Hand-over note after the visit to a maker of car-park charging equipment

They sell to car-park and street-parking operators whose bays have no charging posts. They want a battery on wheels with a fast charger that an attendant walks to a parked car by radio remote control. They expect to sell 200 a year.

What it must do
- Store 104 kWh and charge a car at 60 kW, for both 400 V and 800 V cars. Gun and refill inlet to GB/T 20234.3.
- Refill within two hours at a 250 A DC station.
- Reach a car's inlet 3.5 m from its tail.
- Drive at 4 km/h or more. Climb a 20% ramp 20 m long, and hold there with the power off.
- Still drive 5 km when the main battery is empty.

Where it must fit
- At most 2.3 m long, 1.05 m wide and 2.1 m high, and 1,600 kg, for goods lifts and low ceilings.
- Turn with its outer corner inside a 4 m radius.
- 110 mm clear of the ground when standing level.

What it must take
- Work outdoors from 0 to 40 °C, in full sun and in rain, charging included.
- Potholes and kerb edges at walking pace.
- Emergency stop within reach of anyone at the tail. One failed contact must not defeat it.

What it must mate with
- Wheels from their own stock: 110/80-10, rated 450 kg each, four bolts on a 100 mm circle.
- Their 21.5-inch outdoor display, VESA 100, facing forwards.

Service
- Their workshops have lift tables for 500 kg. No part of the battery may weigh more than that, and it must come out without taking the vehicle apart.

Processes and suppliers are open.

# The design

## What the ramp and the potholes ask

I expect about 1,400 kg, or 3.43 kN a wheel, and take three times that, 10.3 kN, for a pothole. Traction is sized at the 1,600 kg limit. On 20% the slope asks 15.7 kN × 0.196 × 0.215 m = 662 N m at the axle, and rolling (coefficient 0.02) another 66.

## Where 600 kg of cells goes

104 lithium iron phosphate cells of 314 Ah give 333 V and 104.5 kWh. They come as eight modules of 13, each 976 mm long and 76 kg.

| Choice | Taken | Rejected, and why |
|---|---|---|
| Battery | two packs of four modules, one above the other | one layer, two modules long: 1.95 m of a 2.3 m limit, with too little room at the ends for cooling and plugs |
| Turning | steered front wheels | skid steering: 0.7 × 13.7 kN × 0.7 m = 6.7 kN m of scrub; over the 0.76 m track that is 8.9 kN, or 1.9 kN m of wheel torque, a side |
| Drive | one motor, reducer and differential | two hub motors: two controllers that must agree |
| Skin | vacuum-formed sheet | laminate: hours of hand work and paint for each panel; injection moulding: very large tools for 200 sets |

A pack weighs about 370 kg: 304 of modules, the rest plate and lid. The stack puts the centre of gravity near 0.75 m. With half the track at 0.38 m it tips at about 27°, less about 4° for the 7° of roll that the springs allow.

## Two frames, with the load near the springs

A ladder of 80 × 40 × 3 tube carries axles, bumpers and belly tray. An upper frame of 40 × 40 × 2 tube, with bearers 4 mm thick, carries packs, electronics and skin, and stands on eight M12 bolts. The bolts lie between the ends of the springs, so the rails' middle sees little bending. If the four inner bolts carried all of the upper 1,100 kg, a rail would see ½ × 2.70 kN × 375 mm = 506 N m. Three times that, on the 8.6 cm³ left beside a 20 mm bolt hole, is 176 MPa in S235.

## Driving and holding

A 48 V motor (15 N m, 26 peak) drives a 30:1 reducer: 26 × 30 × 0.95 = 741 N m against 728. Continuous torque is 428, so a ramp uses the peak rating for about 15 s. A spring-applied 35 N m brake on the motor holds 1,050 N m at the axle, 525 on each half shaft. In the shaft's 24.5 mm neck that is 182 MPa, so it is 42CrMo4. Four hydraulic discs do the stopping.

A separate 48 V, 60 Ah battery feeds drive, steering and brakes, so an empty main battery doesn't strand the vehicle.

## Steering while standing still

The kingpins stand 70 mm inboard of the tyre centres. Turning a standing wheel takes 0.7 × 3.43 kN × √(0.11²/8 + 0.07²) m = 192 N m. At full lock the levers to the rack are about 67 and 110 mm, which asks 4.6 kN. The worm gear motor gives 60 N m, 120 peak, on a 20 mm pinion radius: 3.0 kN, 6.0 peak. Steering at a standstill is therefore for short moves.

The rack sits on the axle beam, so spring travel doesn't steer the wheels. Its 49 mm of travel each way turns the inner wheel 30° and the outer 25°.

## Springs with little travel

Four leaf springs of 190 N/mm locate the axles without other links. A rubber stop touches after 20 mm and gives another 10.

## From 333 V to any car

Two isolated 30 kW converters turn 333 V into 200 to 1,000 V. The switchgear stands in a gasketed box on the top deck. An insulation monitor tests the output before each session. Two buttons at the tail act on two separate channels; either channel opens contactors and drops the parking brake.

## Air in through the nose

The chiller and its losses give off about 7 kW. At 15 K that needs 7,000 / (1.2 × 1,005 × 15) = 0.39 m³/s. The 64 nose slots open 0.0375 m². I estimate 185 Pa across the openings; the two fans give 0.19 m³/s each at 250 Pa. With 11 slots blocked, 0.031 m² is left and the air takes 245 Pa: 2% under the fans' 250, less than my estimate's error. The pressure must be measured, and slots added if it is higher. The slots are 8 mm wide and only 75 mm long, to keep fingers off the blades, 39 mm behind. ISO 13857 asks 20 mm there, but 80 once a slot opens past 8, so they must get narrower, and more numerous to keep the 0.0375 m². Ducts and sponge seals keep this air out of the cabinet.

## A skin that grows

ASA grows about 80 × 10⁻⁶ per K. Over 0.77 m from a side panel's middle, 45 K moves it 2.8 mm. The flank holes are 12 mm for M6, which gives 3 mm, and the screws are only lightly tightened. The 0.2 left doesn't cover the holes' tolerance, so they and their washers must grow. The screen panel's corner screws, 0.45 m from its middle, see 1.6 mm. Holes of 8 mm would give 1 mm, so those of screen panel, tail and door are 10 mm, under 18 mm washers. Across the vehicle 45 K closes a side seam by 1.5 mm. The seams are therefore 3 mm wide; 2 mm would leave their sponge only 0.5. Sponge strips close the seams of nose, screen panel, roof and door, and gutters under the roof's edges drain what passes.

## Pieces and processes at 200 a year

| Pieces | Material | Process | What it asks of the shape |
|---|---|---|---|
| Rails, frame tubes | S235, bearers S355 | sawn, drilled, welded, powder coated | straight cuts; sleeves where bolts clamp a tube |
| Brackets, decks, hoods | S235 | laser-cut, some bent | flat outlines; clinch nuts pressed in before welding |
| Front beam, knuckles, axle tubes | S355 | sawn, cut, welded, then machined | stock left on bearing faces |
| Half shafts, kingpins, rack, pinion | 42CrMo4 | turned or milled, hardened, ground | run-outs for hob and grinding wheel |
| Hubs | C45 | turned | round, drilled on a pitch circle |
| Cold plates | 6061-T6 | routed channel, stir-welded lid | one channel from port to port |
| Body panels, roof, door, gutters | ASA, 3 mm | vacuum formed, routed | draft and rounds |
| Lamp pods, camera pocket | PA12 | powder printed | pockets without tools |
| Busbars | copper | laser-cut, tinned | flat strips |

Bought: modules, converters, chiller, motors, reducer, springs, dampers, calipers, contactors, gun and inlet.

## Leads that cross to moving axles

The traction motor's lead stands in an arch between the rails. Brake hoses and sensor leads have slack loops. Apart from the gun's cable and the cell monitors' leads inside the packs, high-voltage leads are orange; those to the switch box enter it through glands.

## Building it and opening it again

1. Bolt the upper frame to the ladder; fit deck units, switch box, chiller and fans.
2. Slide each pack in from the left on two runners, up to its stops, and fix it with eight M10 bolts. It passes the rear post with 5 mm to spare.
3. Raise the axles with their springs, then the belly tray with its units.
4. Hang the skin; fit the wheels last.

For service the left flank's panels come off, and for the lower pack also the bracket behind their seam; either pack then slides out alone. Gun, disconnect, brake release and fluid tanks are reached through the rear door; the release and the brake fluid sit just below its lower edge.

## Check against the brief

| Target | Verdict |
|---|---|
| 104 kWh, 60 kW, 400 and 800 V cars | met: 104.5 kWh, 2 × 30 kW, 200 to 1,000 V; gun and inlet to GB/T 20234.3 |
| Refill in 2 h | 104.5 / (0.333 × 250) = 1.3 h at full current; taper and heating to be tested |
| 3.5 m reach | met: 5 m cable, about 0.7 m of it inside |
| 4 km/h | met: 3 kW / 15 N m / 30 × 0.215 m = 1.4 m/s, or 5 km/h |
| 20% ramp | torque met at 1,400 kg, with 16% to spare; the 2% at 1,600 kg rests on guessed losses, so near that weight the motor must grow. The rear tyres need about 0.36 of grip nose first and 0.56 in reverse, so it must climb nose first; wet paint and motor heating to be tested |
| Hold on 20% | missed on wet paint: the brake itself is strong enough, but parked nose-down the rear tyres need about 0.5 of grip, which wet paint may not give. The front wheels must get a spring-applied brake too, worked by the same stop and release; with all four held, 0.196 / 0.98 = 0.2 is enough, to be tested on wet paint. Its room in the front rims and the pull on the release handle have to be worked out |
| 5 km with main battery empty | met on the level if the 48 V battery is charged: 275 N × 5 km = 0.4 kWh of 2.9 |
| 2.3 × 1.05 × 2.1 m | met: 2.08 × 0.95 × 1.89 m; about 1.01 m wide over the front tyres at full lock |
| 1,600 kg | about 1,400 estimated; to be weighed |
| 4 m turning radius | met: √(3.19² + 1.63²) = 3.6 m |
| 110 mm clearance | met: 132 mm, under the reducer |
| Potholes | rail calculated; half shafts bend with 10.3 kN × 54.5 mm, on 30 mm 212 MPa in 42CrMo4; the rear axle's bearings see 10.3 × 345 / 291 = 12.2 kN, so they are 6306, with a static rating of 16 kN, where the slimmer 6206 has 11.2 kN; whole vehicle to be tested, at kerb edges too |
| 0 to 40 °C, sun, rain | not shown: at 60 kW converters and cells lose about 3.3 + 1.8 kW, all that the 5 kW chiller takes, so its size must be worked out for 40 °C. Near 0 °C the cells take little charge and the model has no heater, so the coolant must get one, sized to the limit that the cells' maker gives. Then to be tested |
| Two-channel stop at the tail | met in layout; to be tested |
| Stock wheels, display | met: 4 × 100 mm, 350 kg a wheel; VESA 100 |
| 500 kg lifts | met: about 370 kg |

Weak spots: with more than 11 nose slots blocked the fans run out of pressure, and dirt costs charging power. In full roll the sill comes down to about 98 mm, so whether a kerb edge can strike it has to be worked out.

The model that follows has no spring-applied brake on its front wheels. It can't be released before they have one.

design.py (build123d, millimetres) builds the pieces and their assembly, and ends with product, the parts list, where each made piece names the folder of its shop programs. Its other words: bodies: what moves as one, the first standing still; joins: how the copies of a body hold; joints: a tree, each at 0 in the pose drawn; stops: copies that meet at the end of a range; loops: pins that close a linkage; couples: gears, screws, belts and cables; rolls: how it runs on the floor; springs: their two ends; cables: drawn only; order: each copy with the way it comes from, and how far; show: about six seconds of the product at work; along: threaded on before the wire is fixed; bends: pressed aside as the other moves; yearly: how many are made in a year; spec: the ratings, loads, sizes and flows of such a product; drives: what moves each axis. Part 1 of 7:

FILE: design.py
"""Mobile charging robot: a 104 kWh battery and a 60 kW charger on a remote-controlled chassis."""
import functools
import math
from bisect import bisect

from build123d import *


# ---------------------------------------------------------------- main sizes (x across, y toward the rear, z up)
SIDES = (1, -1)  # the robot's left is +x
AXLE_Y, AXLE_Z, TRACK = 700, 215, 760
TYRE_D, TYRE_W = 430, 110

# ---------------------------------------------------------------- skin
WALL = 3
NOSE, FLANK, CROWN = -1010, 430, 2700
TAIL = 985
HEM, BELT = 172, 740
SEAM, GAP = 338.5, 3  # the side panels end at 340, clear of the line inside them where the corner's round meets the facet
FACET_X, CORNER_R, EDGE_R = 355, (45, 50), 34
# z; nose, facet's y at FACET_X, corner's x and y; x at the arches and at the waist; the first four again for the tail
SKIRT_ROWS = [
    (160, -1024, -997, 458, -933, 452, 452, 1000, 995, 446, 945),
    (225, -1029, -997, 458, -933, 461, 468, 1016, 995, 446, 945),
    (275, -1031, -997, 458, -933, 464, 475, 1020, 995, 446, 945),
    (325, -1030, -997, 458, -933, 464, 469, 1020, 995, 446, 945),
    (390, -1012, -997, 458, -933, 463, 453, 1004, 990, 446, 938),
    (440, -1010, -991, 450, -919, 460, 443, 990, 975, 443, 915),
    (500, -1010, -987, 437, -896, 451, 435, 985, 963, 437, 878),
    (560, -1010, -986, 431, -886, 438, 431, 985, 961, 432, 856),
    (620, -1010, -986, 430, -885, 430, 430, 985, 961, 430, 848),
    (BELT, -1010, -986, 430, -885, 430, 430, 985, 961, 430, 848)]
ARCH_SWELL, WAIST = 620, 180  # y at which the flank has the arches' and the waist's x
CHIN_Z, CHIN_LEAN, CHIN_R = 221, 30, 20
ROOF_ROWS = [(-1060, 1592, 46), (-940, 1626, 46), (-800, 1652, 42), (-590, 1679, 34), (-375, 1698, 27), (-145, 1714, 23), (100, 1726, 23), (400, 1734, 23), (650, 1732, 23), (850, 1720, 23), (1060, 1694, 23)]  # y, z, fall to x = 500
HUMP_ROWS = [(-760, 140, 1635), (-680, 158, 1688), (-600, 178, 1719), (-470, 220, 1742), (-330, 248, 1761), (-100, 262, 1776), (150, 262, 1780), (400, 250, 1775), (600, 220, 1754), (780, 180, 1703)]  # y, half width, z
HUMP_SLOPE, HUMP_R, HUMP_FOOT_R = 55, 18, 16
ARCH_R, ARCH_Z, ARCH_LEANS = 254, 220, {-1: 0, 1: 24}  # degrees by which the front leg of each arch spreads
LIP_X, LIP_END, LIP_DRAFT, LIP_R = 430, 900, 5, 11  # each arch's lip turns in as far as this x, and runs out at this y
RECESS = [(368, -990), (375, -880), (412, -826), (424, -425), (436, -395)]  # floor of the corner recess: x, y
RECESS_TOP, RECESS_FOOT = ((430, -850, 868), (0.75, 0.54, -1)), ((430, -690, 548), (0.6, -0.45, 1))  # a point and the normal
RECESS_R = (16, 20)  # the rounds of its floor and of its rim
BOSS_TOP, BOSS_TIP = (505, 86), (-1056, 394, 30)  # z and half width of the root; y, z and half width of the tip
PANEL_Z = (828, 1503)  # the seams under and over the screen panel
DOOR_Z, DOOR_HALF = 785, 335
BROW_LEAN = 8
QUARTER_SEAM = [(-530, 360), (225, DOOR_Z), (1100, DOOR_Z)]  # y, z
LOUVRE_X, LOUVRE_Z, SLOTS, SLOT_PITCH, SLOT_W = ((92, 167), (173, 248)), 557, 16, 14.7, 8
COVER_W, COVER_T, COVER_Z, COVER_SCREWS = 158, 1.5, (508, 790), [(0, 770), (63, 540), (-63, 540)]
CAMERA_AT, POCKET, POCKET_DEEP, CAMERA_HOLES = (180, 452), 84, 28, (40, 40)
CAMERA_SEAL = (3, 2)  # sponge: free, squeezed
TOW_WINDOW = (48, 180, 219)  # width, from z to z
SCREEN_Z, SCREEN_Y, BEZEL, PICTURE = 1158, -1019, (344, 546), (254, 462)
BEZEL_HOLES, BEZEL_HOLE_Z = [(3, -126), (3, -54), (8, 42)], 250  # diameter and x: microphones and camera
PANEL_SCREWS = [(s * 322, z) for z in (843, 1476) for s in (1, -1)]
TAIL_SCREWS = [(s * 322, z) for z in (560, 760) for s in (1, -1)]
SIDE_SCREWS = [(-803, 1520), (-785, 1028), (740, 1520), (740, 1028)]  # y, z
QUARTER_SCREWS = [(260, 757), (734, 768), (816, 684)]
VENT = [(-706, 620), (-672, 590), (-438, 708), (-438, 1030), (-470, 1030), (-706, 878)]  # y, z
VENT_HOLE, VENT_PITCH = 7, 12
LIGHT = [(4, 501), (52, 525), (65, 556), (65, 826), (4, 776)]  # along the recess, z
POD = [(-9, 298), (-9, 226), (62, 180), (84, 182), (98, 226), (104, 300), (112, 376)]  # along the facet, z
POD_SWELL = [(20, 305), (20, 236), (66, 186), (82, 188), (93, 228), (99, 300), (103, 364)]
POD_LAMP, POD_EYE, POD_SCREWS = (64, 260, 20, 104), (72, 337, 22, 24), [(14, 268), (81, 266)]
STRIP_Y, STRIP_Z = (-440, 380), (22, 38)  # z: under the top of the raised roof
SIGN_Y, SIGN_Z, SIGN_FOOT, SIGN_TOP, SIGN_DOME = -538, 1744, (334, 86), (290, 48, 82), (72, 68)  # top: width, depth, height; dome: radius, height of its centre
SIGN_WEDGE = (250, 64)
SENSOR_D, SENSOR_HOLE, BUTTON_HOLE, LOCK_HOLE, SIGN_WALL = 19.04, 19, 22.5, 20.5, 2
NOSE_SENSORS, TAIL_SENSORS = [(260, 529), (-260, 529)], [(230, 580), (-230, 580)]  # x, z
FLANK_SENSORS = [(0, 1583), (483, 860), (-480, 533)]  # y, z
BROW_SENSOR_Z, CHIN_SENSOR = 1542, (358, 190)
INLET_Z, INLET_D, STOP_AT, LOCK_AT = 660, 76, [(220, 700), (-220, 700)], (-245, 1150)
LOCK_FLATS, LOCK_PLAY, LOCK_PLATE = 17, 0.3, (22, 100, 3)  # across the barrel's flats; the plate's reach beyond the lock, its height and thickness
KEEPER, KEEPER_X, KEEPER_RAMP = (50, 3, -20, 10), -270, (24, 25)  # width, thickness, and its flat from and to the lock's height; its free edge; length and angle
HINGE_AT, HINGE_Z, DOOR_SWING = (315, 948), (850, 1450), 90
STAY_ENDS, STAY_EYE, CABLE_NOTCH = [(0, 900), (215, 955)], 16, 42  # the door's stay, on the frame and on the door; the way out for the gun's cable
RIB_T, RIB_BACK, RIB_TAIL, RIB_SCREW_X, STILE, STILE_X, STILE_SCREWS = 15, 11, 18, (-255, -85, 85, 255), 20, -282, (-90, 90)  # the door's frame; back and tail from the hinge
BOND = 0.1  # glue line
EDGE_BREAK = 0.3  # on the open cut edges of sheet pieces that are too large to tumble
LAP = 2 * WALL + BOND
FLANK_HOLE, PANEL_HOLE = 12, 10  # for M6: the skin can grow and shrink on the frame by 45 K, along the robot and across it
PAD, ROOF_CUSHION, PAD_PRESS, SEAM_SEAL, SEAL_PRESS, SPONGE_PRESS = (20, 30, 23), (60, 6), 1, 4, 0.5, 2.2
ROOF_PAD_T, ROOF_WASHER, SEAM_TAB, TUCKED_TAB_Y = 6, (6.4, 25, 3), (40, 90, 20), -228  # the tab's width and length, and its hole from the end
GUTTER_X, GUTTER_Y, TROUGH, TROUGH_X, TROUGH_END = (315, 384), (-880, 850), (24, 16, 12), 343, (10, 50)  # the trough's width at its mouth and its floor, and its depth; its ends' inset and draft
GUTTER_SCREW_X, GUTTER_SCREW_Y, GUTTER_WASHER, DRAIN_Y, DRAIN_D = 372, range(-700, 801, 300), (5.3, 14, 2), (-845, 815), 8
MIDDLE_POST = (200, -70)  # under the raised roof
SILL_PAD_X, SILL_PAD_HOLE, SILL_PAD_SLOPE, HEM_BLOCK, HEM_BLOCK_X, HEM_BLOCK_LEAN = 421.5, 32, 0.22, (40, 12, 55), 200, 4.5  # blocks that are bonded inside the skirts and screwed to the frame

# ---------------------------------------------------------------- frames
RAIL, RAIL_X, RAIL_Z, RAIL_LONG, TIE_Y = (40, 80, 3), 190, 440, 1930, (-880, -400, 400, 880)
SLEEVES = {8: (14, 2.5, 14), 12: (20, 2.5, 20)}  # where a bolt clamps a tube, welded in and dressed flush: outside diameter, wall, hole; the M12 ones let the two frames differ by 3
FRAME_PAD_T, FRAME_WASHER_T, PACK_SLEEVE_D = 10, 2.5, 16
SHACKLE_SLEEVE, SHACKLE_CORE = (25, 1.5), (12.1, 16, 42)  # diameter and wall; bore, diameter and length
TRAY_LONG, TRAY_T, TRAY_BOLT_Y = 850, 3, (-330, 330)
BUMPER, BUMPER_Z, BUMPER_OUT, BUMPER_HALF, BUMPER_PAD = (30, 50, 3), 275, 76, 345, (270, 25)  # out: from the end tie; pad: inner x, thickness
BUMPER_LOW, BUMPER_STAY_X, BUMPER_STAY_T, WING_ARM = BUMPER_Z - BUMPER[1] / 2, 120, 10, (8, 30, 10)  # arm: from and to along the facet, thickness
SILL_Y, SILL_X, SILL_ENDS = (-415, 235), 451, (-485, 375)
TUBE, FRAME_X, FLOOR_Z, TIER_Z, TOP_Z = 40, 385, 510, (830, 1150), 1520
POST_Y, SIDE_ENDS, PORTAL_X, PORTAL_Y = (-785, -565, 590, 740), (-815, 760), 310, (-945, 900)
FRAME_BOLT_Y = (*POST_Y[:3], PORTAL_Y[1])
FLANK_PADS, NOSE_PAD_Z = [(y, z) for y in (-200, 150) for z in (*TIER_Z, TOP_Z)], 740
ROOF_POST_X, ROOF_POST_D, TUBE_WALL, BEARER_WALL, PILLAR_D, BUTTON_TUBE_D, SHEET = 250, 30, 2, 4, 16, 40, 2
LINER_X, LINER_Y, LINER_SLOPE, LINER_HEM = (226, 426), (-215, -100, 120, 285), 30, 200  # y from the axle toward the middle: its free end, its flat top, its leg
LINER_T, LINER_SCREW_Y, LINER_SCREW_Z, LINER_STAY_T = 1.5, (-50, 100), 275, 2

# ---------------------------------------------------------------- axles, springs and drives
BEAM = (60, 60, 4)
EYE_Y, EYE_Z, EYE_PLAY, SHACKLE, LEAF, LEAVES = 240, 335, 0.6, 90, (39, 5), 6  # play: between the hangers, until the bolt draws them in
U_BOLT_AT, CLAMP_T = (25, 37), 15
CENTRE_BOLT, CENTRE_HOLE = (8, 13, 6.5), 13.5  # its shank, its head and nut across, their height; the hole in the axle that locates its head
BUMP, BUMP_X, BUMP_STOP, BUMP_SQUEEZE, BUMP_BRACKET_T = 30, 248, (50, 25), 10, 5  # the stop takes 8 kN when it is squeezed so far, with 3.4 times the load on its wheel
DAMPER_X, DAMPER_Y, DAMPER_Z, DAMPER_PAD_T, BUMP_PAD_T = 135, 100, (205, 440), 20, 15
DAMPER_EYE, DAMPER_SHOULDER = (36, 30, 22), 30  # outside, bore, width
KINGPIN_X, BOSS_H, LUG_T, ARM_END = 310, 66, 15, (-24, 110)
ARM_EYE = 12  # radius round the rod end's bolt
ARM_NECK = [(ARM_EYE, 5, 10), (5, 13, 6), (11, 22, 6)]  # corners from that bolt: inboard, toward the kingpin, radius
ROD_END_HEAD, ROD_END_SHANK, ROD_END_COLLAR = (28, 10.5), (15, 15, 43), (19, 6.5, 17)  # to ISO 12240-4: diameter, width; diameter, start, end; diameter, length, across its flats
BUSH_FLANGE, FORK_SKIM, SHIM_T, END_PLAY = (40, 3), 1, 1, 0.1  # the fork's inner faces are skimmed after welding
WEB_X, WEB_T = 335, 12
HUB_X, DISC_X, FLANGE_X, PILOT_D, HUB_WASHER_T = (352, 407), 358.4, (364, 396), 62, 5
WHEEL_BEARING, HUB_SEAL, HUB_NOSE, HUB_CAP_PRESS, STUB_HOLE, STUB_FILLET = (30, 55, 17), (40, 7), 8, 0.25, 35, 1  # 32006 taper rollers; the seal's bore and width
STUD_PITCH, NUT_CONE = 1.5, (7, 0.8, 30)  # the seat of a wheel nut: its small radius, how far that lies from the hub, half its angle
STUD_CIRCLE, DISC_CIRCLE, DISC_D, CALIPER_BOLTS = 100, 84, 176, [(90, 34), (90, -34)]
MODULE, TEETH, RACK_D, RACK_Z, RACK_PIN, LOCK = 2, 20, 25, 195, 160, 140  # LOCK: the pinion's turn to full lock, 30 degrees at the inner wheel
PINION_Y = ARM_END[1] - (RACK_D / 2 - MODULE) - MODULE * TEETH / 2
HOUSING, HOUSING_Z = (110, 102, 74), 160
BELLOWS_FOLDS, BELLOWS_R, BELLOWS_COLLARS, BELLOWS_WALL = 6, (15, 27), (9, 10), (1.5, 2.5)  # inside radii of root and crest; collars on the bush and on the rack; radial wall of collars and folds
RACK_FLANGE, CLIP_BAND, AIR_FLAT = (38, 10), (7, 0.7), (244, 16, 0.8)  # the rack bush's flange; width and thickness; length, cutter and depth
HOUSING_BOLTS, GEAR_MOTOR_BOLTS = [(s * 28, z) for s in SIDES for z in (201, 224)], (88, 60)
CASE_X, CASE_CIRCLE, CASE_FLANGE_D, END_X, END_CIRCLE = 110, 116, 140, 295, 88
CASE_PILOT, MOTOR_PILOT, GEAR_MOTOR_PILOT, PILOT_PLAY, LEAD_IN = (50, 6), (70, 3), (50, 4), 0.03, 0.8  # diameter and length of each spigot
SHAFT_D, SHAFT_END_D, AXLE_BEARING, TAPER = 36, 28, (30, 72, 19), 1 / 10  # the hub's taper, to DIN 1448, grips 600 N m with its nut at 170 N m
THRUST_COLLAR, COLLAR_PLAY = (30.2, 39, 4), 0.05  # bore, outside, width; between it and the hub
SPLINE, SPLINE_SHIFT, SPLINE_LONG, SPLINE_PLAY = (1, 26, 20), 0.8, 56, 0.06  # module, teeth and pressure angle: spline 28 x 26 x 1 to JIS D 2001
SPLINE_NECK = (24.5, 14, 1.5)  # where the hob runs out: diameter, length, corner radius
LAY_AT, MOTOR_AT, MOTOR_CIRCLE, STAGES = (-80, 41), (-146, 12), 132, (5.5, 60 / 11)  # 30:1 in two stages
KEY, KEY_SEAT, PINION_KEY_SEAT, KEY_ROOM = (8, 7, 56), 9.5, 8.5, 0.3  # to DIN 6885; the seats from the axis
PINION_SHANK, PINION_FACE, PINION_BEARING = 25, 24, (20, 47, 14)
KINGPIN_D, KINGPIN_END, BUSH_D, RACK_BUSH_D, BUSH_PRESS, BACKLASH = 19.95, 14, 26, 30, 0.06, 0.15
KINGPIN_HEAD = (30, 13, 22, 4)  # diameter and height; across its flats, and the height at which they start, above the knuckle's web
GREASE_WAY, GREASE_HOLE = (5, 62), (3, -46)  # down the kingpin: diameter, depth; across it: diameter, z
HOUSING_BORES = [(GEAR_MOTOR_PILOT[0], 20), (46.98, 6), (38, 0)]  # diameter and floor: pinion, seat of a 6204 bearing, way for the anvil that backs its inner ring
HOUSING_PLUG, PLUG_PRESS = (42, 5, 1.5), 0.25  # its flange, its depth in the bore, its wall

# ---------------------------------------------------------------- battery and charger
CELL, CELLS = (174, 72, 207), 13
MODULE_PITCH, MODULE_Y, FOOT_HOLES, POLE_Y, TAP_Y = 177, 10, (120, 962), 447, 410  # tap: the socket for the cell monitor
FILM, FILLER = (712, 978, 0.25), (170, 930, 1)  # under the cells: 0.14 K/W a cell together, 2.4 K at 17 W; the filler takes up 0.3 of unevenness with 0.2 K
PLATE, PLATE_Y, PACK_Y, PORT_Y = (790, 1100, 19), 5, 10, -524
CHANNEL, CHANNEL_LID, CHANNEL_SEAT = (20, 5, -420, 440), (28, 3), 28.1  # width, depth, y of its turns; the lid's width and thickness; its seat
PACK_BOLT_Y = (-450, -250, 250, 450)
LID_T, LID_HALF, LID_H, LID_ENDS, LID_FLANGE, LID_RIM_T, GASKET = 1.5, 362, 238, (-482, 520), 22, 4, (3, 2)  # sponge gaskets: free, and squeezed
LID_SCREWS = [(s * 381, y) for s in SIDES for y in (LID_ENDS[0] - 13, -300, -100, 100, 320, LID_ENDS[1] - 20)] + [(x, y) for x in (-335, -190, -65, 65, 335, 190) for y in (LID_ENDS[0] - 13, LID_ENDS[1] + 13)]
# four M10 eye bolts to DIN 580 set the closed pack on a lift table: they seat on the plate's bare corners, where their 45 mm rings turn clear of the lid
LIFT_HOLES, RIM_CORNER = [(s * 381, y) for s in SIDES for y in (-526, 542)], 40
HATCH, HATCH_Y, HATCH_LAND = (600, 100), 450, 21  # its edge is 17 from the nearest pole screw: an insulated socket of 22 has 6 to spare
HATCH_SCREWS = [(x, HATCH_Y + s * (HATCH[1] + HATCH_LAND) / 2) for x in (-225, -75, 75, 225) for s in SIDES] + [(s * (HATCH[0] + HATCH_LAND) / 2, HATCH_Y) for s in SIDES]
PACK_SOCKETS, PACK_VENT_Z, MONITOR_HOLES = (-265.5, 0, 265.5), 150, [(-70, 120), (70, 120)]  # sockets: minus, signal, plus
SOCKET_FLAT, SOCKET_TAB, POLE_LINK, BAR_T = 9, (16, 8, 47), 26, 3  # a flat clocks each socket; the tab behind it; the pitch of the link from there to the pole
BOX, BOX_Y, BOX_ROWS, TERMINAL_AT, UNIT_FOOT, PART_FOOT = (660, 300, 130), 410, (-40, 50), (22, 80), 5, 6  # terminals: from the middle of a part, and over its foot
# x and kind of each part in the distribution box; the main fuse lies across its row
REAR_ROW = {"battery plus": (280, "Fuse"), "main plus": (200, "Contactor"), "precharge": (120, "Precharge unit"), "inlet plus": (40, "Contactor"), "inlet minus": (-40, "Contactor"),
            "battery minus": (-120, "Contactor"), "gun minus": (-200, "Contactor"), "gun plus": (-280, "Contactor")}
FRONT_ROW = {"converter 1": (280, "Converter fuse"), "auxiliary": (200, "Branch fuse"), "chiller": (120, "Branch fuse"), "converter 2": (40, "Converter fuse"),
             "output minus": (-200, "Meter"), "output plus": (-280, "Output fuse")}
# the measuring units in the box: middle, size, spacing of their two M6 screws
BOX_UNITS = {"Insulation monitor": ((-85, 335), (130, 90, 54), (106, 0)), "Current sensor": ((REAR_ROW["battery minus"][0], 524), (84, 22, 54), (70, 0))}
METER = (36, 80, 74)
SENSE_Z, MONITOR_EARTH_X, MONITOR_BUS_X, TAP_PITCH, TAP_PLUG, SENSOR_EYE = 46, -82, -60, 12, 10, 24
# the monitor's two plugs, by their x: the terminals that their poles measure, in pairs of plus and minus
TAPS = {-80: [("precharge", 1), ("battery minus", 1), ("inlet plus", -1), ("inlet minus", -1), ("inlet plus", 1), ("inlet minus", 1)],  # battery, bars, inlet
        -120: [("gun plus", -1), ("gun minus", -1), ("gun plus", 1), ("gun minus", 1)]}  # output, gun
MINUS_LUGS, OUTPUT_LUG = {"converter 1": -20, "converter 2": -60, "chiller": -100, "auxiliary": -140}, (20, -30)  # each lug has a screw of its own; x, and from the terminal
BOX_RIM, GLAND_Z, HARNESS_AT = (16, 5), 90, (50, 28)  # the rim's width and thickness
GLANDS = {"Large gland": (25, 30, 32), "Gland": (20, 24, 28), "Small gland": (16, 19, 24)}  # thread, across flats, length
BOARD, BOARD_HOLES, CONTROL_AT, CONTROL_BOX = (120, 90, 1.6), (110, 80), (200, 75), (110, 190, 50)
BOARD_PLUGS = {"supply": (-1, -26), "hubs": (-1, 0), "charger": (-1, 26), "radio": (1, -26), "stop": (1, 0), "chassis": (1, 26)}  # edge and y
BOARD_PEGS = [(-52.8, 4.2), (-52.8, -4.2), (-54.8, 26)]  # of the plugs for the hubs and the charger
FAN_X, FAN_Z, FAN, FAN_BORE, FAN_HOLES = 170, 667, 180, 172, 153
HOOD, HOOD_PLAY, HOOD_SEAL, LOUVRE_SEAL = 100, 3, (4.5, 12), (172, 235, 12, 50, 14)  # the intake hood's depth; the louvre seal's window, width, free thickness and corner
DUCT_Y, DUCT_Z, DUCT_T, DUCT_SEAL = (-835, -618), (582, 922), 1.5, (16, 8, 9)  # on the chiller's flank; the seals' width, and their thickness at the chiller and at the vent
DUCT_MOUTH, DUCT_PRESS, VENT_FRAME, VENT_SHEET = (-716, -594), 2.5, (7, 8), 1  # y of its walls at the vent; the frame's width and depth; grille and back
FLOOR_SLOT, FLOOR_SLOT_X, FLOOR_SLOT_Y, FOOT_SEAL = (9, 66), [*range(6, 115, 12), *range(176, 237, 12)], (-727, -655), (16, 9, 6.5)  # the seal's width, and its thickness free and squeezed
GUN_Z, HOOK_AT, DISCONNECT_AT, KEY_AT, FEED_Z = 1080, (90, 1330), (-230, 900), (280, 1000), 1430
HUB_AT, CLINCH_D, SMALL_CLINCH_D, EARTH_BOSS = 200, 8.7, 5.4, (20, 12)
RUNNER_Y, PACK_STOP, PACK_STOP_Y, DECK_BEARER_Y = (-515, 535), (6, 40, 15), (-340, 360), (-100, 245)
RELEASE_AT, RELEASE_LEADS, SERVICE_AT = (265, 760), (8, 28, -40), (280, 880)
HOOK, HOOK_HOLE = (16, 44, 160, 75, 32), 16.2  # rod, behind the bulkhead, reach, rise, radius


# ================================================================ features that many pieces share
X, Y, Z = Vector(1, 0, 0), Vector(0, 1, 0), Vector(0, 0, 1)
BASE = (Align.CENTER, Align.CENTER, Align.MIN)
CLEAR = {3: 3.4, 4: 4.5, 5: 5.5, 6: 6.6, 8: 9, 10: 11, 12: 13.5}
PITCH = {3: 0.5, 4: 0.7, 5: 0.8, 6: 1, 8: 1.25, 10: 1.5, 12: 1.75, 16: 2, 20: 2.5}


def box(x0, x1, y0, y1, z0, z1):
    return Solid.make_box(abs(x1 - x0), abs(y1 - y0), abs(z1 - z0), Plane((min(x0, x1), min(y0, y1), min(z0, z1))))


def rod(d, start, way, length):
    return Solid.make_cylinder(d / 2, length, Plane(Vector(start), z_dir=Vector(way)))


def drill(d, starts, way, depth):
    """Holes from each start along a way."""
    add([rod(d, p, way, depth) for p in starts], mode=Mode.SUBTRACT)


def ring_of(diameter, count, first=0, z=0):
    turns = [math.radians(first + 360 * k / count) for k in range(count)]
    return [Vector(diameter / 2 * math.cos(t), diameter / 2 * math.sin(t), z) for t in turns]


def corners(w, h, z=0):
    return [Vector(a * w / 2, b * h / 2, z) for a in SIDES for b in SIDES]


def outline(points, radius=0):
    """A polygon with round corners; a point may carry a radius of its own."""
    turn = sum(a[0] * b[1] - a[1] * b[0] for a, b in zip(points, [*points[1:], points[0]]))
    face = Face(Wire.make_polygon([p[:2] for p in (points if turn > 0 else points[::-1])]))
    for p in points:
        if r := (p[2] if len(p) > 2 else radius):
            face = face.fillet_2d(r, [face.vertices().sort_by_distance((*p[:2], 0))[0]])
    return face


def oblong(w, h, radius=0, x=0, y=0):
    return outline([(x - w / 2, y - h / 2), (x + w / 2, y - h / 2), (x + w / 2, y + h / 2), (x - w / 2, y + h / 2)], radius)


def inset(face, by):
    return Face(face.outer_wire().offset_2d(-by))


def prism(face, plane, length):
    return Solid.extrude(plane * face, plane.z_dir * length)


def turned(profile):
    """The half section (radius, z) of a round piece."""
    return Plane.XZ * outline(profile)


def folded(points, t, radius):
    """The section of a bent sheet along its middle line."""
    p = [Vector(q) for q in points]
    normals = [Vector(-(b - a).Y, (b - a).X).normalized() for a, b in zip(p, p[1:])]
    sides = []
    for s in SIDES:
        row = []
        for q, m, n in zip(p, normals[:1] + normals, normals + normals[-1:]):
            turn, at = m.cross(n).Z * s, q + (m + n) * (s * t / 2 / (1 + m.dot(n)))
            row.append((at.X, at.Y, 0 if abs(turn) < 1e-6 else radius if turn > 0 else radius + t))
        sides.append(row)
    return outline(sides[0] + sides[1][::-1])


def at(point, z=Z, x=None):
    """A place: its origin, and the ways in which its z and x point."""
    return (Plane(Vector(point), z_dir=Vector(z), x_dir=Vector(x)) if x else Plane(Vector(point), z_dir=Vector(z))).location


def twin(place, flip="y"):
    """The place on the other side of the robot, for a piece that is symmetric along one of its own axes."""
    plane, across = Plane(place), lambda v: Vector(-v.X, v.Y, v.Z)
    return at(across(plane.origin), across(plane.z_dir) * (-1 if flip == "z" else 1), across(plane.x_dir) * (-1 if flip == "x" else 1))


def both(places, flip="y"):
    return [p for place in places for p in (place, twin(place, flip))]


def largest(shape):
    return max(shape.solids(), key=lambda s: s.volume)


def tap(d, starts, way, depth, pitch=None):
    """Blind tapped holes: the thread, three more pitches of the core drill, and its point."""
    pitch = pitch or PITCH[d]
    core, deep = (d - pitch) / 2, depth + 3 * pitch
    hole = Solid.revolve(turned([(0, 0), (d / 2, 0), (d / 2, depth), (core, depth), (core, deep), (0, deep + 0.6 * core)]), 360, Axis.Z)
    add([at(p, way) * hole for p in starts], mode=Mode.SUBTRACT)


def spigot(size, start, way):
    """Centres a flange in a bore of this size."""
    r, long = (size[0] - PILOT_PLAY) / 2, size[1]
    return at(start, way) * Solid.revolve(turned([(0, 0), (r, 0), (r, long - LEAD_IN), (r - LEAD_IN, long), (0, long)]), 360, Axis.Z)


def tube(w, h, wall, length):
    """A length of hollow section along z, about its middle."""
    extrude(oblong(w, h, 2 * wall), amount=length / 2, both=True)
    extrude(oblong(w - 2 * wall, h - 2 * wall, wall), amount=length / 2, both=True, mode=Mode.SUBTRACT)


def plate(face, t, *holes):
    """A flat piece about z = 0; holes are (diameter, points)."""
    extrude(face, amount=t / 2, both=True)
    for d, points in holes:
        drill(d, [(*tuple(p)[:2], -t) for p in points], Z, 2 * t)


def disc(d, x=0, y=0):
    return Face(Wire.make_circle(d / 2, Plane((x, y, 0))))


def raised(face, z):
    return face.moved(Location((0, 0, z)))


def hexagon(across):
    return outline([(p.X, p.Y) for p in ring_of(across / math.cos(math.pi / 6), 6)])


@functools.cache
def make_screw(standard):
    kind, size = standard.split()
    d, length = map(float, size[1:].split("x"))
    with BuildPart() as screw:
        revolve(turned([(0, 0), (0, -length), (d / 2 - 0.55, -length), (d / 2, 0.55 - length), (d / 2, 0)]))
        if kind == "ISO4017":
            extrude(hexagon({8: 13, 10: 16, 12: 18}[d]), amount={8: 5.3, 10: 6.4, 12: 7.5}[d])
        elif kind == "ISO4762":
            r = {3: 5.5, 4: 7, 5: 8.5, 6: 10, 8: 13, 10: 16}[d] / 2
            revolve(turned([(0, 0), (r, 0), (r, 0.9 * d), (0.9 * r, d), (0, d)]))
            extrude(raised(hexagon(0.8 * d), d / 2), amount=d, mode=Mode.SUBTRACT)
        elif kind == "ISO7380":
            r = {4: 7.6, 5: 9.5, 6: 10.5, 8: 14}[d] / 2
            revolve(turned([(0, 0), (r, 0), (r, 0.08 * d), (0.75 * r, 0.38 * d), (0.42 * r, 0.55 * d), (0, 0.55 * d)]))
            extrude(raised(hexagon(0.62 * d), 0.2 * d), amount=d, mode=Mode.SUBTRACT)
    return screw.part


@functools.cache
def make_tapping_screw(d, length):
    with BuildPart() as screw:
        revolve(turned([(0, -length), (0.1 * d, -length), (d / 2, 0.8 * d - length), (d / 2, 0), (0.95 * d, 0), (0.95 * d, 0.45 * d), (0.63 * d, 0.83 * d), (0, 0.83 * d)]))
        add([box(-a, a, -b, b, 0.4 * d, d) for a, b in ((0.45 * d, 0.1 * d), (0.1 * d, 0.45 * d))], mode=Mode.SUBTRACT)
    return screw.part


@functools.cache
def make_nut(d, across, high, collar=0):
    with BuildPart() as nut:
        extrude(hexagon(across), amount=high)
        if collar:
            Cylinder(0.44 * across, high + collar, align=BASE)
        drill(d, [(0, 0, 0)], Z, high + collar)
    return nut.part


def make_ring(bore, outside, width):
    with BuildPart() as ring:
        Cylinder(outside / 2, width, align=BASE)
        drill(bore, [(0, 0, 0)], Z, width)
    return ring.part


def make_sleeve(bolt, length):
    outside, wall, _ = SLEEVES[bolt]
    return make_ring(outside - 2 * wall, outside, length)


def make_shoulder_screw(shoulder, length, d, thread):
    with BuildPart() as screw:
        revolve(turned([(0, -thread), (d / 2, -thread), (d / 2, 0), (shoulder / 2, 0), (shoulder / 2, length), (0.78 * shoulder, length), (0.78 * shoulder, length + 0.7 * shoulder), (0, length + 0.7 * shoulder)]))
        extrude(raised(hexagon(shoulder / 2), length + 2), amount=shoulder, mode=Mode.SUBTRACT)
    return screw.part


def make_panel_switch(head):
    """The body of a switch for a 22 mm hole, under the half section of its head."""
    with BuildPart() as switch:
        revolve(turned([(0, -44), (10.5, -44), (10.5, -16), (11, -16), (11, 0), (15, 0), (15, 8), *head]))
    return switch.part


PLACES = {}  # for each piece, where its copies stand


# ================================================================ the skin
def between(rows, at):
    """The row at any place of a table, on a curve that never overshoots."""
    k = min(max(bisect([r[0] for r in rows], at) - 1, 0), len(rows) - 2)
    step = rows[k + 1][0] - rows[k][0]
    t = (at - rows[k][0]) / step

    def slope(i, c):
        p, q = [(rows[j + 1][c] - rows[j][c]) / (rows[j + 1][0] - rows[j][0]) for j in (max(i - 1, 0), min(i, len(rows) - 2))]
        return 2 * p * q / (p + q) * step if p * q > 0 else 0
    return [(1 - t) ** 2 * ((1 + 2 * t) * rows[k][c] + t * slope(k, c)) + t * t * ((3 - 2 * t) * rows[k + 1][c] + (t - 1) * slope(k + 1, c)) for c in range(1, len(rows[0]))]


def bow(a, normal_a, b, normal_b):
    """A round from a to b, square to the two normals."""
    chord, up = b - a, normal_a.cross(normal_b).normalized()
    reach = chord.length / (3 * math.cos(math.radians(normal_a.get_angle(normal_b)) / 4) ** 2)
    out, back = [up.cross(n) * reach for n in (normal_a, normal_b)]
    return Edge.make_bezier(a, a + out, b - back, b)


def corner_points(tip, inner, x, y):
    """Crown, round, facet and round of one corner in plan: the four tangent points with their normals."""
    a, b, centre, side = Vector(FACET_X, inner), Vector(x, y), Vector(0, tip - CROWN), Vector(1, 0)
    along = (b - a).normalized()
    out, (r1, r2) = Vector(-along.Y, along.X), CORNER_R
    p = a - out * r1 - centre
    first = centre + p - along * (p.dot(along) + math.sqrt(p.dot(along) ** 2 - p.dot(p) + (CROWN - r1) ** 2))
    second = b - out * r2
    second += along * ((x - r2 - second.X) / along.X)
    return [(c + n * r, n) for c, n, r in ((first, (first - centre).normalized(), r1), (first, out, r1), (second, out, r2), (second, side, r2))]


def plan_points(z):
    nose, inner, x, y, arch, waist, *tail = between(SKIRT_ROWS, min(z, BELT))
    brow = max(z - PANEL_Z[1], 0) * math.tan(math.radians(BROW_LEAN))
    nose, tail[0] = nose + brow, tail[0] - brow
    front = [(Vector(p.X, -p.Y), Vector(n.X, -n.Y)) for p, n in corner_points(-nose, -inner, x, -y)]
    flank = [(Vector(x, y), Vector(1, 0)) for x, y in ((arch, -ARCH_SWELL), (waist, -WAIST), (waist, WAIST), (arch, ARCH_SWELL))]
    return front + flank + corner_points(*tail)[::-1]


def plan(z, wall, straight=False):
    """The outline at a height, a wall's thickness inside the skin."""
    lean = [(a - b).dot(n) / 20 * (z < BELT) for (a, n), (b, _) in zip(plan_points(z + 10), plan_points(z - 10))]
    left = [(p - n * wall * math.hypot(1, s) + Vector(0, 0, z), n) for (p, n), s in zip(plan_points(z), lean)]
    right = [(Vector(-p.X, p.Y, z), Vector(-n.X, n.Y)) for p, n in left]

    def side(rows):
        p = [r[0] for r in rows]
        flank = [Edge.make_line(p[3], p[8])] if straight else [Edge.make_bezier(a, a + Y * (b.Y - a.Y) / 3, b - Y * (b.Y - a.Y) / 3, b) for a, b in zip(p[3:8], p[4:9])]
        return [bow(*rows[0], *rows[1]), Edge.make_line(p[1], p[2]), bow(*rows[2], *rows[3]), *flank, bow(*rows[8], *rows[9]), Edge.make_line(p[9], p[10]), bow(*rows[10], *rows[11])]
    return Wire([bow(*right[0], *left[0]), *side(left), bow(*left[11], *right[11]), *side(right)[::-1]])


def roof_z(x, y):
    z, fall = between(ROOF_ROWS, y)
    return z - fall * (x / 500) ** 2


def sky(wall):
    """All that lies above the roof."""
    sections = []
    for y in range(ROOF_ROWS[0][0], ROOF_ROWS[-1][0] + 1, 106):
        sink = wall * math.hypot(1, (roof_z(0, y + 10) - roof_z(0, y - 10)) / 20)
        a, top, b = [Vector(x, y, roof_z(x, y) - sink) for x in (-500, 0, 500)]
        sections.append(Wire([Edge.make_bezier(a, top * 2 - (a + b) / 2, b), *Wire.make_polygon([b, (500, y, 1800), (-500, y, 1800), a], close=False).edges()]))
    return Solid.make_loft(sections)


def hump(wall):
    """The raised section of the roof."""
    sections, lean = [], math.radians(HUMP_SLOPE)
    for y in range(HUMP_ROWS[0][0], HUMP_ROWS[-1][0] + 1, 55):
        (half, z), ahead, behind = [between(HUMP_ROWS, y + d) for d in (0, 10, -10)]
        spread, rise = [(a - b) / 20 for a, b in zip(ahead, behind)]
        down, inward = wall * math.hypot(1, rise), wall * math.hypot(1, spread * math.sin(lean) + rise * math.cos(lean))
        corner = Vector(half - (inward - down * math.cos(lean)) / math.sin(lean), y, z - down)
        cut = (HUMP_R - wall) * math.tan(lean / 2)
        fall, up = Vector(math.cos(lean), 0, -math.sin(lean)), Vector(0, 0, 1)
        left = [corner - Vector(cut, 0, 0), corner + fall * cut, corner + fall * 130, Vector(math.sin(lean), 0, math.cos(lean))]
        (a, b, c, n), (d, e, f, m) = left, [Vector(-p.X, p.Y, p.Z) for p in left]
        sections.append(Wire([Edge.make_line(d, a), bow(a, up, b, n), Edge.make_line(b, c), Edge.make_line(c, f), Edge.make_line(f, e), bow(e, m, d, up)]))
    return Solid.make_loft(sections)


def face_plane(point, normal, wall=0):
    return Plane(point, z_dir=normal).offset(-wall)


def recess(wall):
    """The scoop that holds the corner light and the vent."""
    floor = [Vector(p) for p in RECESS]
    normals = [Vector((b - a).Y, -(b - a).X).normalized() for a, b in zip(floor, floor[1:])]
    moved = [p - (m + n) * (wall / (1 + m.dot(n))) for p, m, n in zip(floor, normals[:1] + normals, normals + normals[-1:])]
    with BuildPart() as scoop:
        with BuildSketch(Plane.XY.offset(HEM)):
            Polygon(*[(p.X, p.Y) for p in moved + [Vector(480, moved[-1].Y), Vector(480, moved[0].Y)]][::-1], align=None)
        extrude(amount=1000)
        for side in (RECESS_TOP, RECESS_FOOT):
            split(bisect_by=face_plane(*side, wall), keep=Keep.TOP)
        fillet([e for e in scoop.edges() if e.bounding_box().min.X < FLANK and e.bounding_box().max.Y > RECESS[0][1] + 5], RECESS_R[0] + wall)
    return scoop.part


def boss(wall):
    """The wedge on the nose, which hoods the obstacle sensor."""
    (top, root), (y, z, half) = BOSS_TOP, BOSS_TIP
    slope = Vector(0, z - top, NOSE - y)
    with BuildPart() as wedge:
        with Locations((0, NOSE - 20, 450)):
            Box(400, 110, 300)
        split(bisect_by=face_plane((0, NOSE, top), slope, wall), keep=Keep.BOTTOM)
        split(bisect_by=face_plane((0, y, z), (0, -0.08, -1), wall), keep=Keep.BOTTOM)
        for s in (1, -1):
            edge = Vector(s * (half - root), y - NOSE, z - top)
            split(bisect_by=face_plane((s * half, y, z), edge.cross(Vector(s * 0.25, 1, 0)) * s, wall), keep=Keep.BOTTOM)
        fillet([e for e in wedge.edges() if e.bounding_box().min.Y < NOSE - 30], 6 - wall)
    return wedge.part


def chin(wall):
    """The chamfer under the bumper: a cone that follows the crown."""
    lean = math.radians(CHIN_LEAN)
    y = between(SKIRT_ROWS, CHIN_Z)[0] + wall / math.cos(lean)
    section = Plane.YZ * outline([(y - 20 * math.tan(lean), CHIN_Z + 20), (y + 80 * math.tan(lean), CHIN_Z - 80), (y - 60, CHIN_Z - 80), (y - 60, CHIN_Z + 20)])
    centre = Axis((0, y + CROWN - wall, 0), Z)
    return Solid.revolve(section.rotate(centre, -10), 20, centre)


def blended(body, other, radius, mode=Mode.SUBTRACT):
    """A body with another cut from it or added to it, and a round where their skins meet."""
    with BuildPart() as both_:
        add(body)
        add(other, mode=mode)
        fillet([e for e in both_.edges() if e.center().Z > HEM and all(s.shell().distance_to(e @ 0.5) < 0.01 for s in (other, body))], radius)
    return both_.solid()


@functools.cache
def hull(wall):
    """The closed body, a wall's thickness inside the skin."""
    skirt = Solid.make_loft([plan(z, wall) for z in range(SKIRT_ROWS[0][0], BELT + 1, 20)])
    with BuildPart() as cabin:
        loft([Face(plan(z, wall, straight=True)) for z in (BELT, PANEL_Z[1], 1760)], ruled=True)
        add(sky(wall), mode=Mode.SUBTRACT)
        fillet(cabin.faces().sort_by(Axis.Z)[-1].edges(), EDGE_R - wall)
    return blended(Solid(Shell(skirt.faces().sort_by(Axis.Z)[:-1] + cabin.faces().sort_by(Axis.Z)[1:])).fix(), chin(wall), CHIN_R - wall)


@functools.cache
def on_skin(point, way, lift=0.0):
    """The place where a line from inside meets the skin, z outward."""
    hits = [(p, n) for p, n in hull(0).find_intersection_points(Axis(point, way)) if (p - Vector(point)).dot(Vector(way)) > 0]
    normal = hits[0][1] * math.copysign(1, hits[0][1].dot(Vector(way)))
    return at(hits[0][0] + normal * lift, normal, normal.cross(Z))


def on_crown(x, z, end=NOSE, lift=0.0):
    """A place on the crowned front or rear face, z outward."""
    normal = Vector(x / CROWN, math.copysign(math.sqrt(1 - (x / CROWN) ** 2), end))
    return at(Vector(0, end - math.copysign(CROWN, end), z) + normal * (CROWN + lift), normal, Z.cross(normal))


def upright(a, b, lift=0.0):
    """The upright plane through two points of the plan: x along it, y up, z outward."""
    along = (Vector(b) - Vector(a)).normalized()
    return Plane(Vector(a), x_dir=along, z_dir=along.cross(Z)).offset(lift)


POD_PLANE = upright((FACET_X, SKIRT_ROWS[2][2]), SKIRT_ROWS[2][3:5])
LIGHT_PLANE, VENT_PLANE = upright(*RECESS[1:3]), upright(*RECESS[2:4])
SIDE_VIEW, END_VIEW = Plane.YZ.offset(SEAM - 20), Plane.XZ.offset(900)


def corner_sensors(lift=0.0):
    foot = face_plane(*RECESS_FOOT)
    return [on_skin((0, -930, 1158), (1, 0, 0), lift), at(foot.intersect(Axis((398, -905, 0), Z)) + foot.z_dir * lift, foot.z_dir, foot.z_dir.cross(Y)),
            on_skin((CHIN_SENSOR[0], 0, CHIN_SENSOR[1]), (0, -1, 0), lift), *[on_skin((0, y, z), (1, 0, 0), lift) for y, z in FLANK_SENSORS]]


def pierce(d, places, depth=WALL + 3):
    """Holes square to the skin."""
    add([place * rod(d, (0, 0, 3), -Z, depth + 3) for place in places], mode=Mode.SUBTRACT)


@functools.cache
def arch(end):
    """The front (-1) or the rear (1) wheel arch."""
    y = end * AXLE_Y
    a, b = Vector(-1, 0).rotate(Axis.Z, -ARCH_LEANS[end]), Vector(1, 0)
    p, q = [Vector(y, ARCH_Z) + n * ARCH_R for n in (a, b)]
    feet = [t + Vector(-n.Y / n.X, 1) * (HEM - 40 - t.Y) for t, n in ((p, a), (q, b))]
    return Face(Wire([Edge.make_three_point_arc(q, (y, ARCH_Z + ARCH_R), p), *Wire.make_polygon([p, *feet, q], close=False).edges()]))


def with_lip(body, end, wall):
    """A pocket is formed in the arch and its floor is routed out, which leaves its wall as a lip."""
    draft = math.radians(LIP_DRAFT)
    field = (arch(end) & oblong(2 * LIP_END, 2000)).face()
    field = field.fillet_2d(30, [field.vertices().sort_by_distance((end * LIP_END, 1000, 0))[0]])
    floor, mouth = [Plane.YZ.offset(LIP_X + x) * inset(field, 0.5 - wall / math.cos(draft) - x * math.tan(draft)) for x in (-wall, 60)]
    return blended(body, Solid.make_loft([floor.outer_wire(), mouth.outer_wire()], ruled=True), LIP_R - wall)


@functools.cache
def flank_mould(wall):
    return with_lip(with_lip(largest(hull(wall) & box(SEAM - 12, 600, -1100, 1100, 0, 1900)), -1, wall), 1, wall)


@functools.cache
def side_mould(wall):
    return blended(flank_mould(wall), recess(wall), RECESS_R[1] - wall)


@functools.cache
def side_blank():
    return largest((side_mould(0) & box(SEAM + GAP / 2, 600, -1100, 1100, HEM, 1900)) - side_mould(WALL))


def quarter_field(grow):
    """What lies under the flank's seam."""
    return outline([(-530, HEM - 50), (1100, HEM - 50), *[(y, z + grow, 40 * (k == 1)) for k, (y, z) in list(enumerate(QUARTER_SEAM))[::-1]]])


def side_windows():
    light = [LIGHT_PLANE.from_local_coords(p) for p in ((20, 560), (50, 575), (50, 780), (20, 755))]
    return [outline(VENT, 12), outline([(p.Y, p.Z) for p in light], 6.5)]


def side_trims():
    return [arch(-1), quarter_field(GAP / 2)]


def quarter_trims():
    above = outline([(-1100, HEM - 50), (-530, HEM - 50), *[(y, z - GAP / 2, 40 * (k == 1)) for k, (y, z) in enumerate(QUARTER_SEAM)], (1100, 1900), (-1100, 1900)])
    return [arch(-1), arch(1), above]


def flank_places(spots, lift=0.0):
    return [at((FLANK + lift, y, z), X, Y) for y, z in spots]


def pod_places(spots, lift=0.0):
    return [POD_PLANE.location * Location((s, z, lift)) for s, z, *_ in spots]


def gutter_screws(lift=0.0):
    return [on_skin((GUTTER_SCREW_X, y, BELT), (0, 0, 1), lift) for y in GUTTER_SCREW_Y]


def side_holes():
    return [(FLANK_HOLE, flank_places(SIDE_SCREWS)), (SENSOR_HOLE, corner_sensors()), (CLEAR[4], pod_places(POD_SCREWS)), (8, pod_places([POD_LAMP, POD_EYE])), (CLEAR[5], gutter_screws())]


@functools.cache
def make_left_side_panel():
    with BuildPart() as panel:
        add(side_blank())
        add([prism(f, SIDE_VIEW, 200) for f in side_trims() + side_windows()], mode=Mode.SUBTRACT)
        for d, places in side_holes():
            pierce(d, places)
    return largest(panel.part)


def make_right_side_panel():
    return mirror(make_left_side_panel(), Plane.YZ)


@functools.cache
def make_left_quarter_panel():
    with BuildPart() as panel:
        add(side_blank())
        for trim in quarter_trims()[::-1]:
            add(prism(trim, SIDE_VIEW, 200), mode=Mode.SUBTRACT)
        pierce(FLANK_HOLE, flank_places(QUARTER_SCREWS))
    return largest(panel.part)


def make_right_quarter_panel():
    return mirror(make_left_quarter_panel(), Plane.YZ)


def end_mould(wall, end, z0, z1):
    """The front or the rear of the hull, a little larger than a panel between two heights."""
    return largest(hull(wall) & box(-SEAM - 12, SEAM + 12, end * 1.1, end - math.copysign(80, end), z0 - 10, z1 + 10))


def end_blank(outer, inner, z0, z1, half=SEAM - GAP / 2):
    return largest((outer & box(-half, half, -1100, 1100, z0, z1)) - inner)


@functools.cache
def nose_mould(wall):
    return end_mould(wall, NOSE, HEM, PANEL_Z[0]) + boss(wall)


def tow_window():
    return oblong(TOW_WINDOW[0], TOW_WINDOW[2] - TOW_WINDOW[1], 5, 0, (TOW_WINDOW[1] + TOW_WINDOW[2]) / 2)


def louvre_slot(x0, x1, z):
    """With half-round ends."""
    r = SLOT_W / 2
    a, b, c, d = [Vector(x, z + h) for x, h in ((x0 + r, -r), (x1 - r, -r), (x1 - r, r), (x0 + r, r))]
    return Face(Wire([Edge.make_line(a, b), Edge.make_three_point_arc(b, Vector(x1, z), c), Edge.make_line(c, d), Edge.make_three_point_arc(d, Vector(x0, z), a)]))


def nose_windows():
    slots = [louvre_slot(*sorted((s * a, s * b)), LOUVRE_Z + k * SLOT_PITCH) for s in SIDES for a, b in LOUVRE_X for k in range(SLOTS)]
    return [*slots, oblong(100, 190, 10, 0, 650), oblong(POCKET, POCKET, 5, *CAMERA_AT), tow_window()]


def boss_underside(lift=0.0):
    plane = face_plane((0, *BOSS_TIP[:2]), (0, -0.08, -1))
    return at(plane.intersect(Axis((0, BOSS_TIP[0] + 20, 0), Z)) + plane.z_dir * lift, plane.z_dir, X)


def make_nose_panel():
    with BuildPart() as panel:
        add(end_blank(nose_mould(0), nose_mould(WALL), HEM, PANEL_Z[0] - GAP / 2))
        pierce(CLEAR[6], [on_crown(*p) for p in COVER_SCREWS])
        pierce(SENSOR_HOLE, [on_crown(*p) for p in NOSE_SENSORS])
        pierce(6, [boss_underside()], WALL + 1)
        add([prism(f, END_VIEW, 200) for f in nose_windows()], mode=Mode.SUBTRACT)  # last, as every later cut would have to work through all the slots
    return largest(panel.part)

def screen_window():
    return oblong(BEZEL[0] + 2, BEZEL[1] + 2, 29, 0, SCREEN_Z)


def make_screen_panel():
    with BuildPart() as panel:
        add(end_blank(*[end_mould(w, NOSE, *PANEL_Z) for w in (0, WALL)], PANEL_Z[0] + GAP / 2, PANEL_Z[1] - GAP / 2))
        add(prism(screen_window(), END_VIEW, 200), mode=Mode.SUBTRACT)
        pierce(PANEL_HOLE, [on_crown(*p) for p in PANEL_SCREWS])
    return largest(panel.part)


def tail_windows():
    return [Face(Wire.make_circle(INLET_D / 2 + 4, Plane((0, INLET_Z, 0)))), tow_window()]


def make_tail_panel():
    with BuildPart() as panel:
        add(end_blank(*[end_mould(w, TAIL, HEM, DOOR_Z) for w in (0, WALL)], HEM, DOOR_Z - GAP / 2))
        add([prism(f, Plane.XZ.offset(-1100), 200) for f in tail_windows()], mode=Mode.SUBTRACT)
        pierce(PANEL_HOLE, [on_crown(*p, TAIL) for p in TAIL_SCREWS])
        pierce(BUTTON_HOLE, [on_crown(*p, TAIL) for p in STOP_AT])
        pierce(SENSOR_HOLE, [on_crown(*p, TAIL) for p in TAIL_SENSORS])
    return largest(panel.part)


def door_screws():
    spots = [(x, z) for z in HINGE_Z for x in RIB_SCREW_X] + [(STILE_X, sum(HINGE_Z) / 2 + z) for z in STILE_SCREWS]
    return [on_crown(*p, TAIL) for p in spots]


def cable_notch():
    """Lets the door be shut and locked while a car charges."""
    return oblong(CABLE_NOTCH, 3 * CABLE_NOTCH, CABLE_NOTCH / 2 - 1, 0, DOOR_Z + GAP - CABLE_NOTCH / 2)


def make_door():
    with BuildPart() as door:
        add(end_blank(*[end_mould(w, TAIL, DOOR_Z, PANEL_Z[1]) for w in (0, WALL)], DOOR_Z + GAP, PANEL_Z[1] - GAP, DOOR_HALF))
        add(prism(cable_notch(), Plane.XZ.offset(-1100), 200), mode=Mode.SUBTRACT)
        pierce(PANEL_HOLE, door_screws())
        pierce(LOCK_HOLE, [on_crown(*LOCK_AT, TAIL)])
    return largest(door.part)


def make_cable_flap():
    """Slit rubber behind the door's notch."""
    with BuildPart() as flap:
        extrude(oblong(2 * CABLE_NOTCH, CABLE_NOTCH + 11, 4, 0, CABLE_NOTCH / 2 + 5.5), amount=SHEET)
        add([box(x - 0.5, x + 0.5, 0, CABLE_NOTCH - 4, 0, SHEET) for x in (-16, -8, 0, 8, 16)], mode=Mode.SUBTRACT)
    return flap.part


def make_door_seal():
    """Sponge on the door's top and sides, squeezed against the roof and the side panels; the foot stays open to drain. On the hinge side its nose is bevelled to the door's swing."""
    edge = on_skin((SEAM + GAP / 2, 0, HINGE_Z[0]), (0, 1, 0)).position
    swing = (Vector(edge.X, edge.Y - WALL) - HINGE_AT).length + 2 * SEAL_PRESS
    with BuildPart() as seal:
        add(end_blank(*[end_mould(w, TAIL, DOOR_Z, PANEL_Z[1]) for w in (0, WALL)], DOOR_Z + GAP, PANEL_Z[1] + GAP / 2 + SEAL_PRESS, SEAM + GAP / 2 + SEAL_PRESS))
        add(box(-DOOR_HALF, DOOR_HALF, 0, 1100, 0, PANEL_Z[1] - GAP), mode=Mode.SUBTRACT)
        add(box(DOOR_HALF, FLANK, 0, 1100, 0, 1900) - rod(2 * swing, HINGE_AT, Z, 1900), mode=Mode.SUBTRACT)
    return seal.part


def make_panel_seal():
    """Sponge in the seams over and under the screen panel."""
    with BuildPart() as seal:
        plate(disc(2 * CROWN - 1, 0, NOSE + CROWN), SEAM_SEAL, (2 * (CROWN - WALL) - 1, [(0, NOSE + CROWN)]))
        add(box(GAP / 2 - SEAM, SEAM - GAP / 2, NOSE, 0, -SEAM_SEAL, SEAM_SEAL), mode=Mode.INTERSECT)
    return seal.part


def make_bezel_seal():
    """Sponge round the bezel, on which the screen panel presses from the front."""
    with BuildPart() as seal:
        add(bezel_mould(-8) & box(-300, 300, -300, 300, 0, 20))
        add(bezel_mould(0), mode=Mode.SUBTRACT)
        add(rod(2 * (CROWN - WALL + SPONGE_PRESS), (0, -400, BEZEL_Y - NOSE - CROWN), Y, 800), mode=Mode.INTERSECT)
    return seal.part


def strip_field():
    """The light strip on the side of the raised roof, seen from above."""
    def edge(y, below):
        half, z = between(HUMP_ROWS, y)
        return Vector(half + below / math.tan(math.radians(HUMP_SLOPE)), y)
    ys = [STRIP_Y[0] + (STRIP_Y[1] - STRIP_Y[0]) * k / 8 for k in range(9)]
    inner, outer = [[edge(y, below) for y in ys] for below in STRIP_Z]
    caps = [Edge.make_line(inner[k], outer[k]) for k in (0, -1)]
    return Face(Wire([Edge.make_spline(inner), caps[1], Edge.make_spline(outer), caps[0]]))


@functools.cache
def roof_mould(wall):
    return blended(largest(hull(wall) & box(-SEAM - 12, SEAM + 12, -1100, 1100, PANEL_Z[1] - 8, 1900)), hump(wall), HUMP_FOOT_R + wall, Mode.ADD)


def brow_sensor(lift=0.0):
    return on_skin((0, 0, BROW_SENSOR_Z), (0, -1, 0), lift)


def roof_leads():
    """Where the leads of the sign and of the two light strips pass the roof."""
    y = STRIP_Y[0] + 12
    spots = [(0, SIGN_Y), (between(HUMP_ROWS, y)[0] + sum(STRIP_Z) / 2 / math.tan(math.radians(HUMP_SLOPE)), y)]
    middle, side = [at(*max(hump(0).find_intersection_points(Axis((*p, 0), Z)), key=lambda hit: hit[0].Z)) for p in spots]
    return [middle, side, twin(side)]


def make_roof():
    with BuildPart() as roof:
        add(end_blank(roof_mould(0), roof_mould(WALL), PANEL_Z[1] + GAP / 2, 1900))
        pierce(SENSOR_HOLE, [brow_sensor()])
        pierce(8, roof_leads())
        pierce(FLANK_HOLE, ROOF_SEATS)
    return largest(roof.part)


@functools.cache
def gutter_mould(wall):
    """All that lies above the gutter's flanges and in its trough, and a wall's thickness more."""
    (mouth, floor, deep), sunk = TROUGH, WALL + BOND
    flanges = largest(sky(sunk + wall) & box(GUTTER_X[0] - 12, GUTTER_X[1] + 12, GUTTER_Y[0] - 12, GUTTER_Y[1] + 12, 0, ROOF_ROWS[7][1]))
    sections = []
    for y in range(GUTTER_Y[0] - 20, GUTTER_Y[1] + 51, 50):
        side = [(floor / 2 + 0.7 * wall, -deep - wall, 2 + wall), (mouth - floor / 2 + 1.05 * wall, deep, 0)]
        points = [(TROUGH_X + s * x, roof_z(TROUGH_X, y) - sunk + z, radius) for s in SIDES for x, z, radius in side[::s]]
        sections.append((Plane.XZ.offset(-y) * outline(points)).outer_wire())
    with BuildPart() as trough:
        add(Solid.make_loft(sections))
        for y, e in zip(GUTTER_Y, (-1, 1)):
            split(bisect_by=face_plane((0, y - e * TROUGH_END[0], roof_z(TROUGH_X, y)), (0, e, -math.tan(math.radians(TROUGH_END[1]))), -wall), keep=Keep.BOTTOM)
    return flanges + trough.part


def drain_seats():
    """In the trough's floor, at its two low ends."""
    hits = [min(gutter_mould(0).find_intersection_points(Axis((TROUGH_X, y, 0), Z)), key=lambda hit: hit[0].Z) for y in DRAIN_Y]
    return [at(p, n * math.copysign(1, n.Z), X) for p, n in hits]
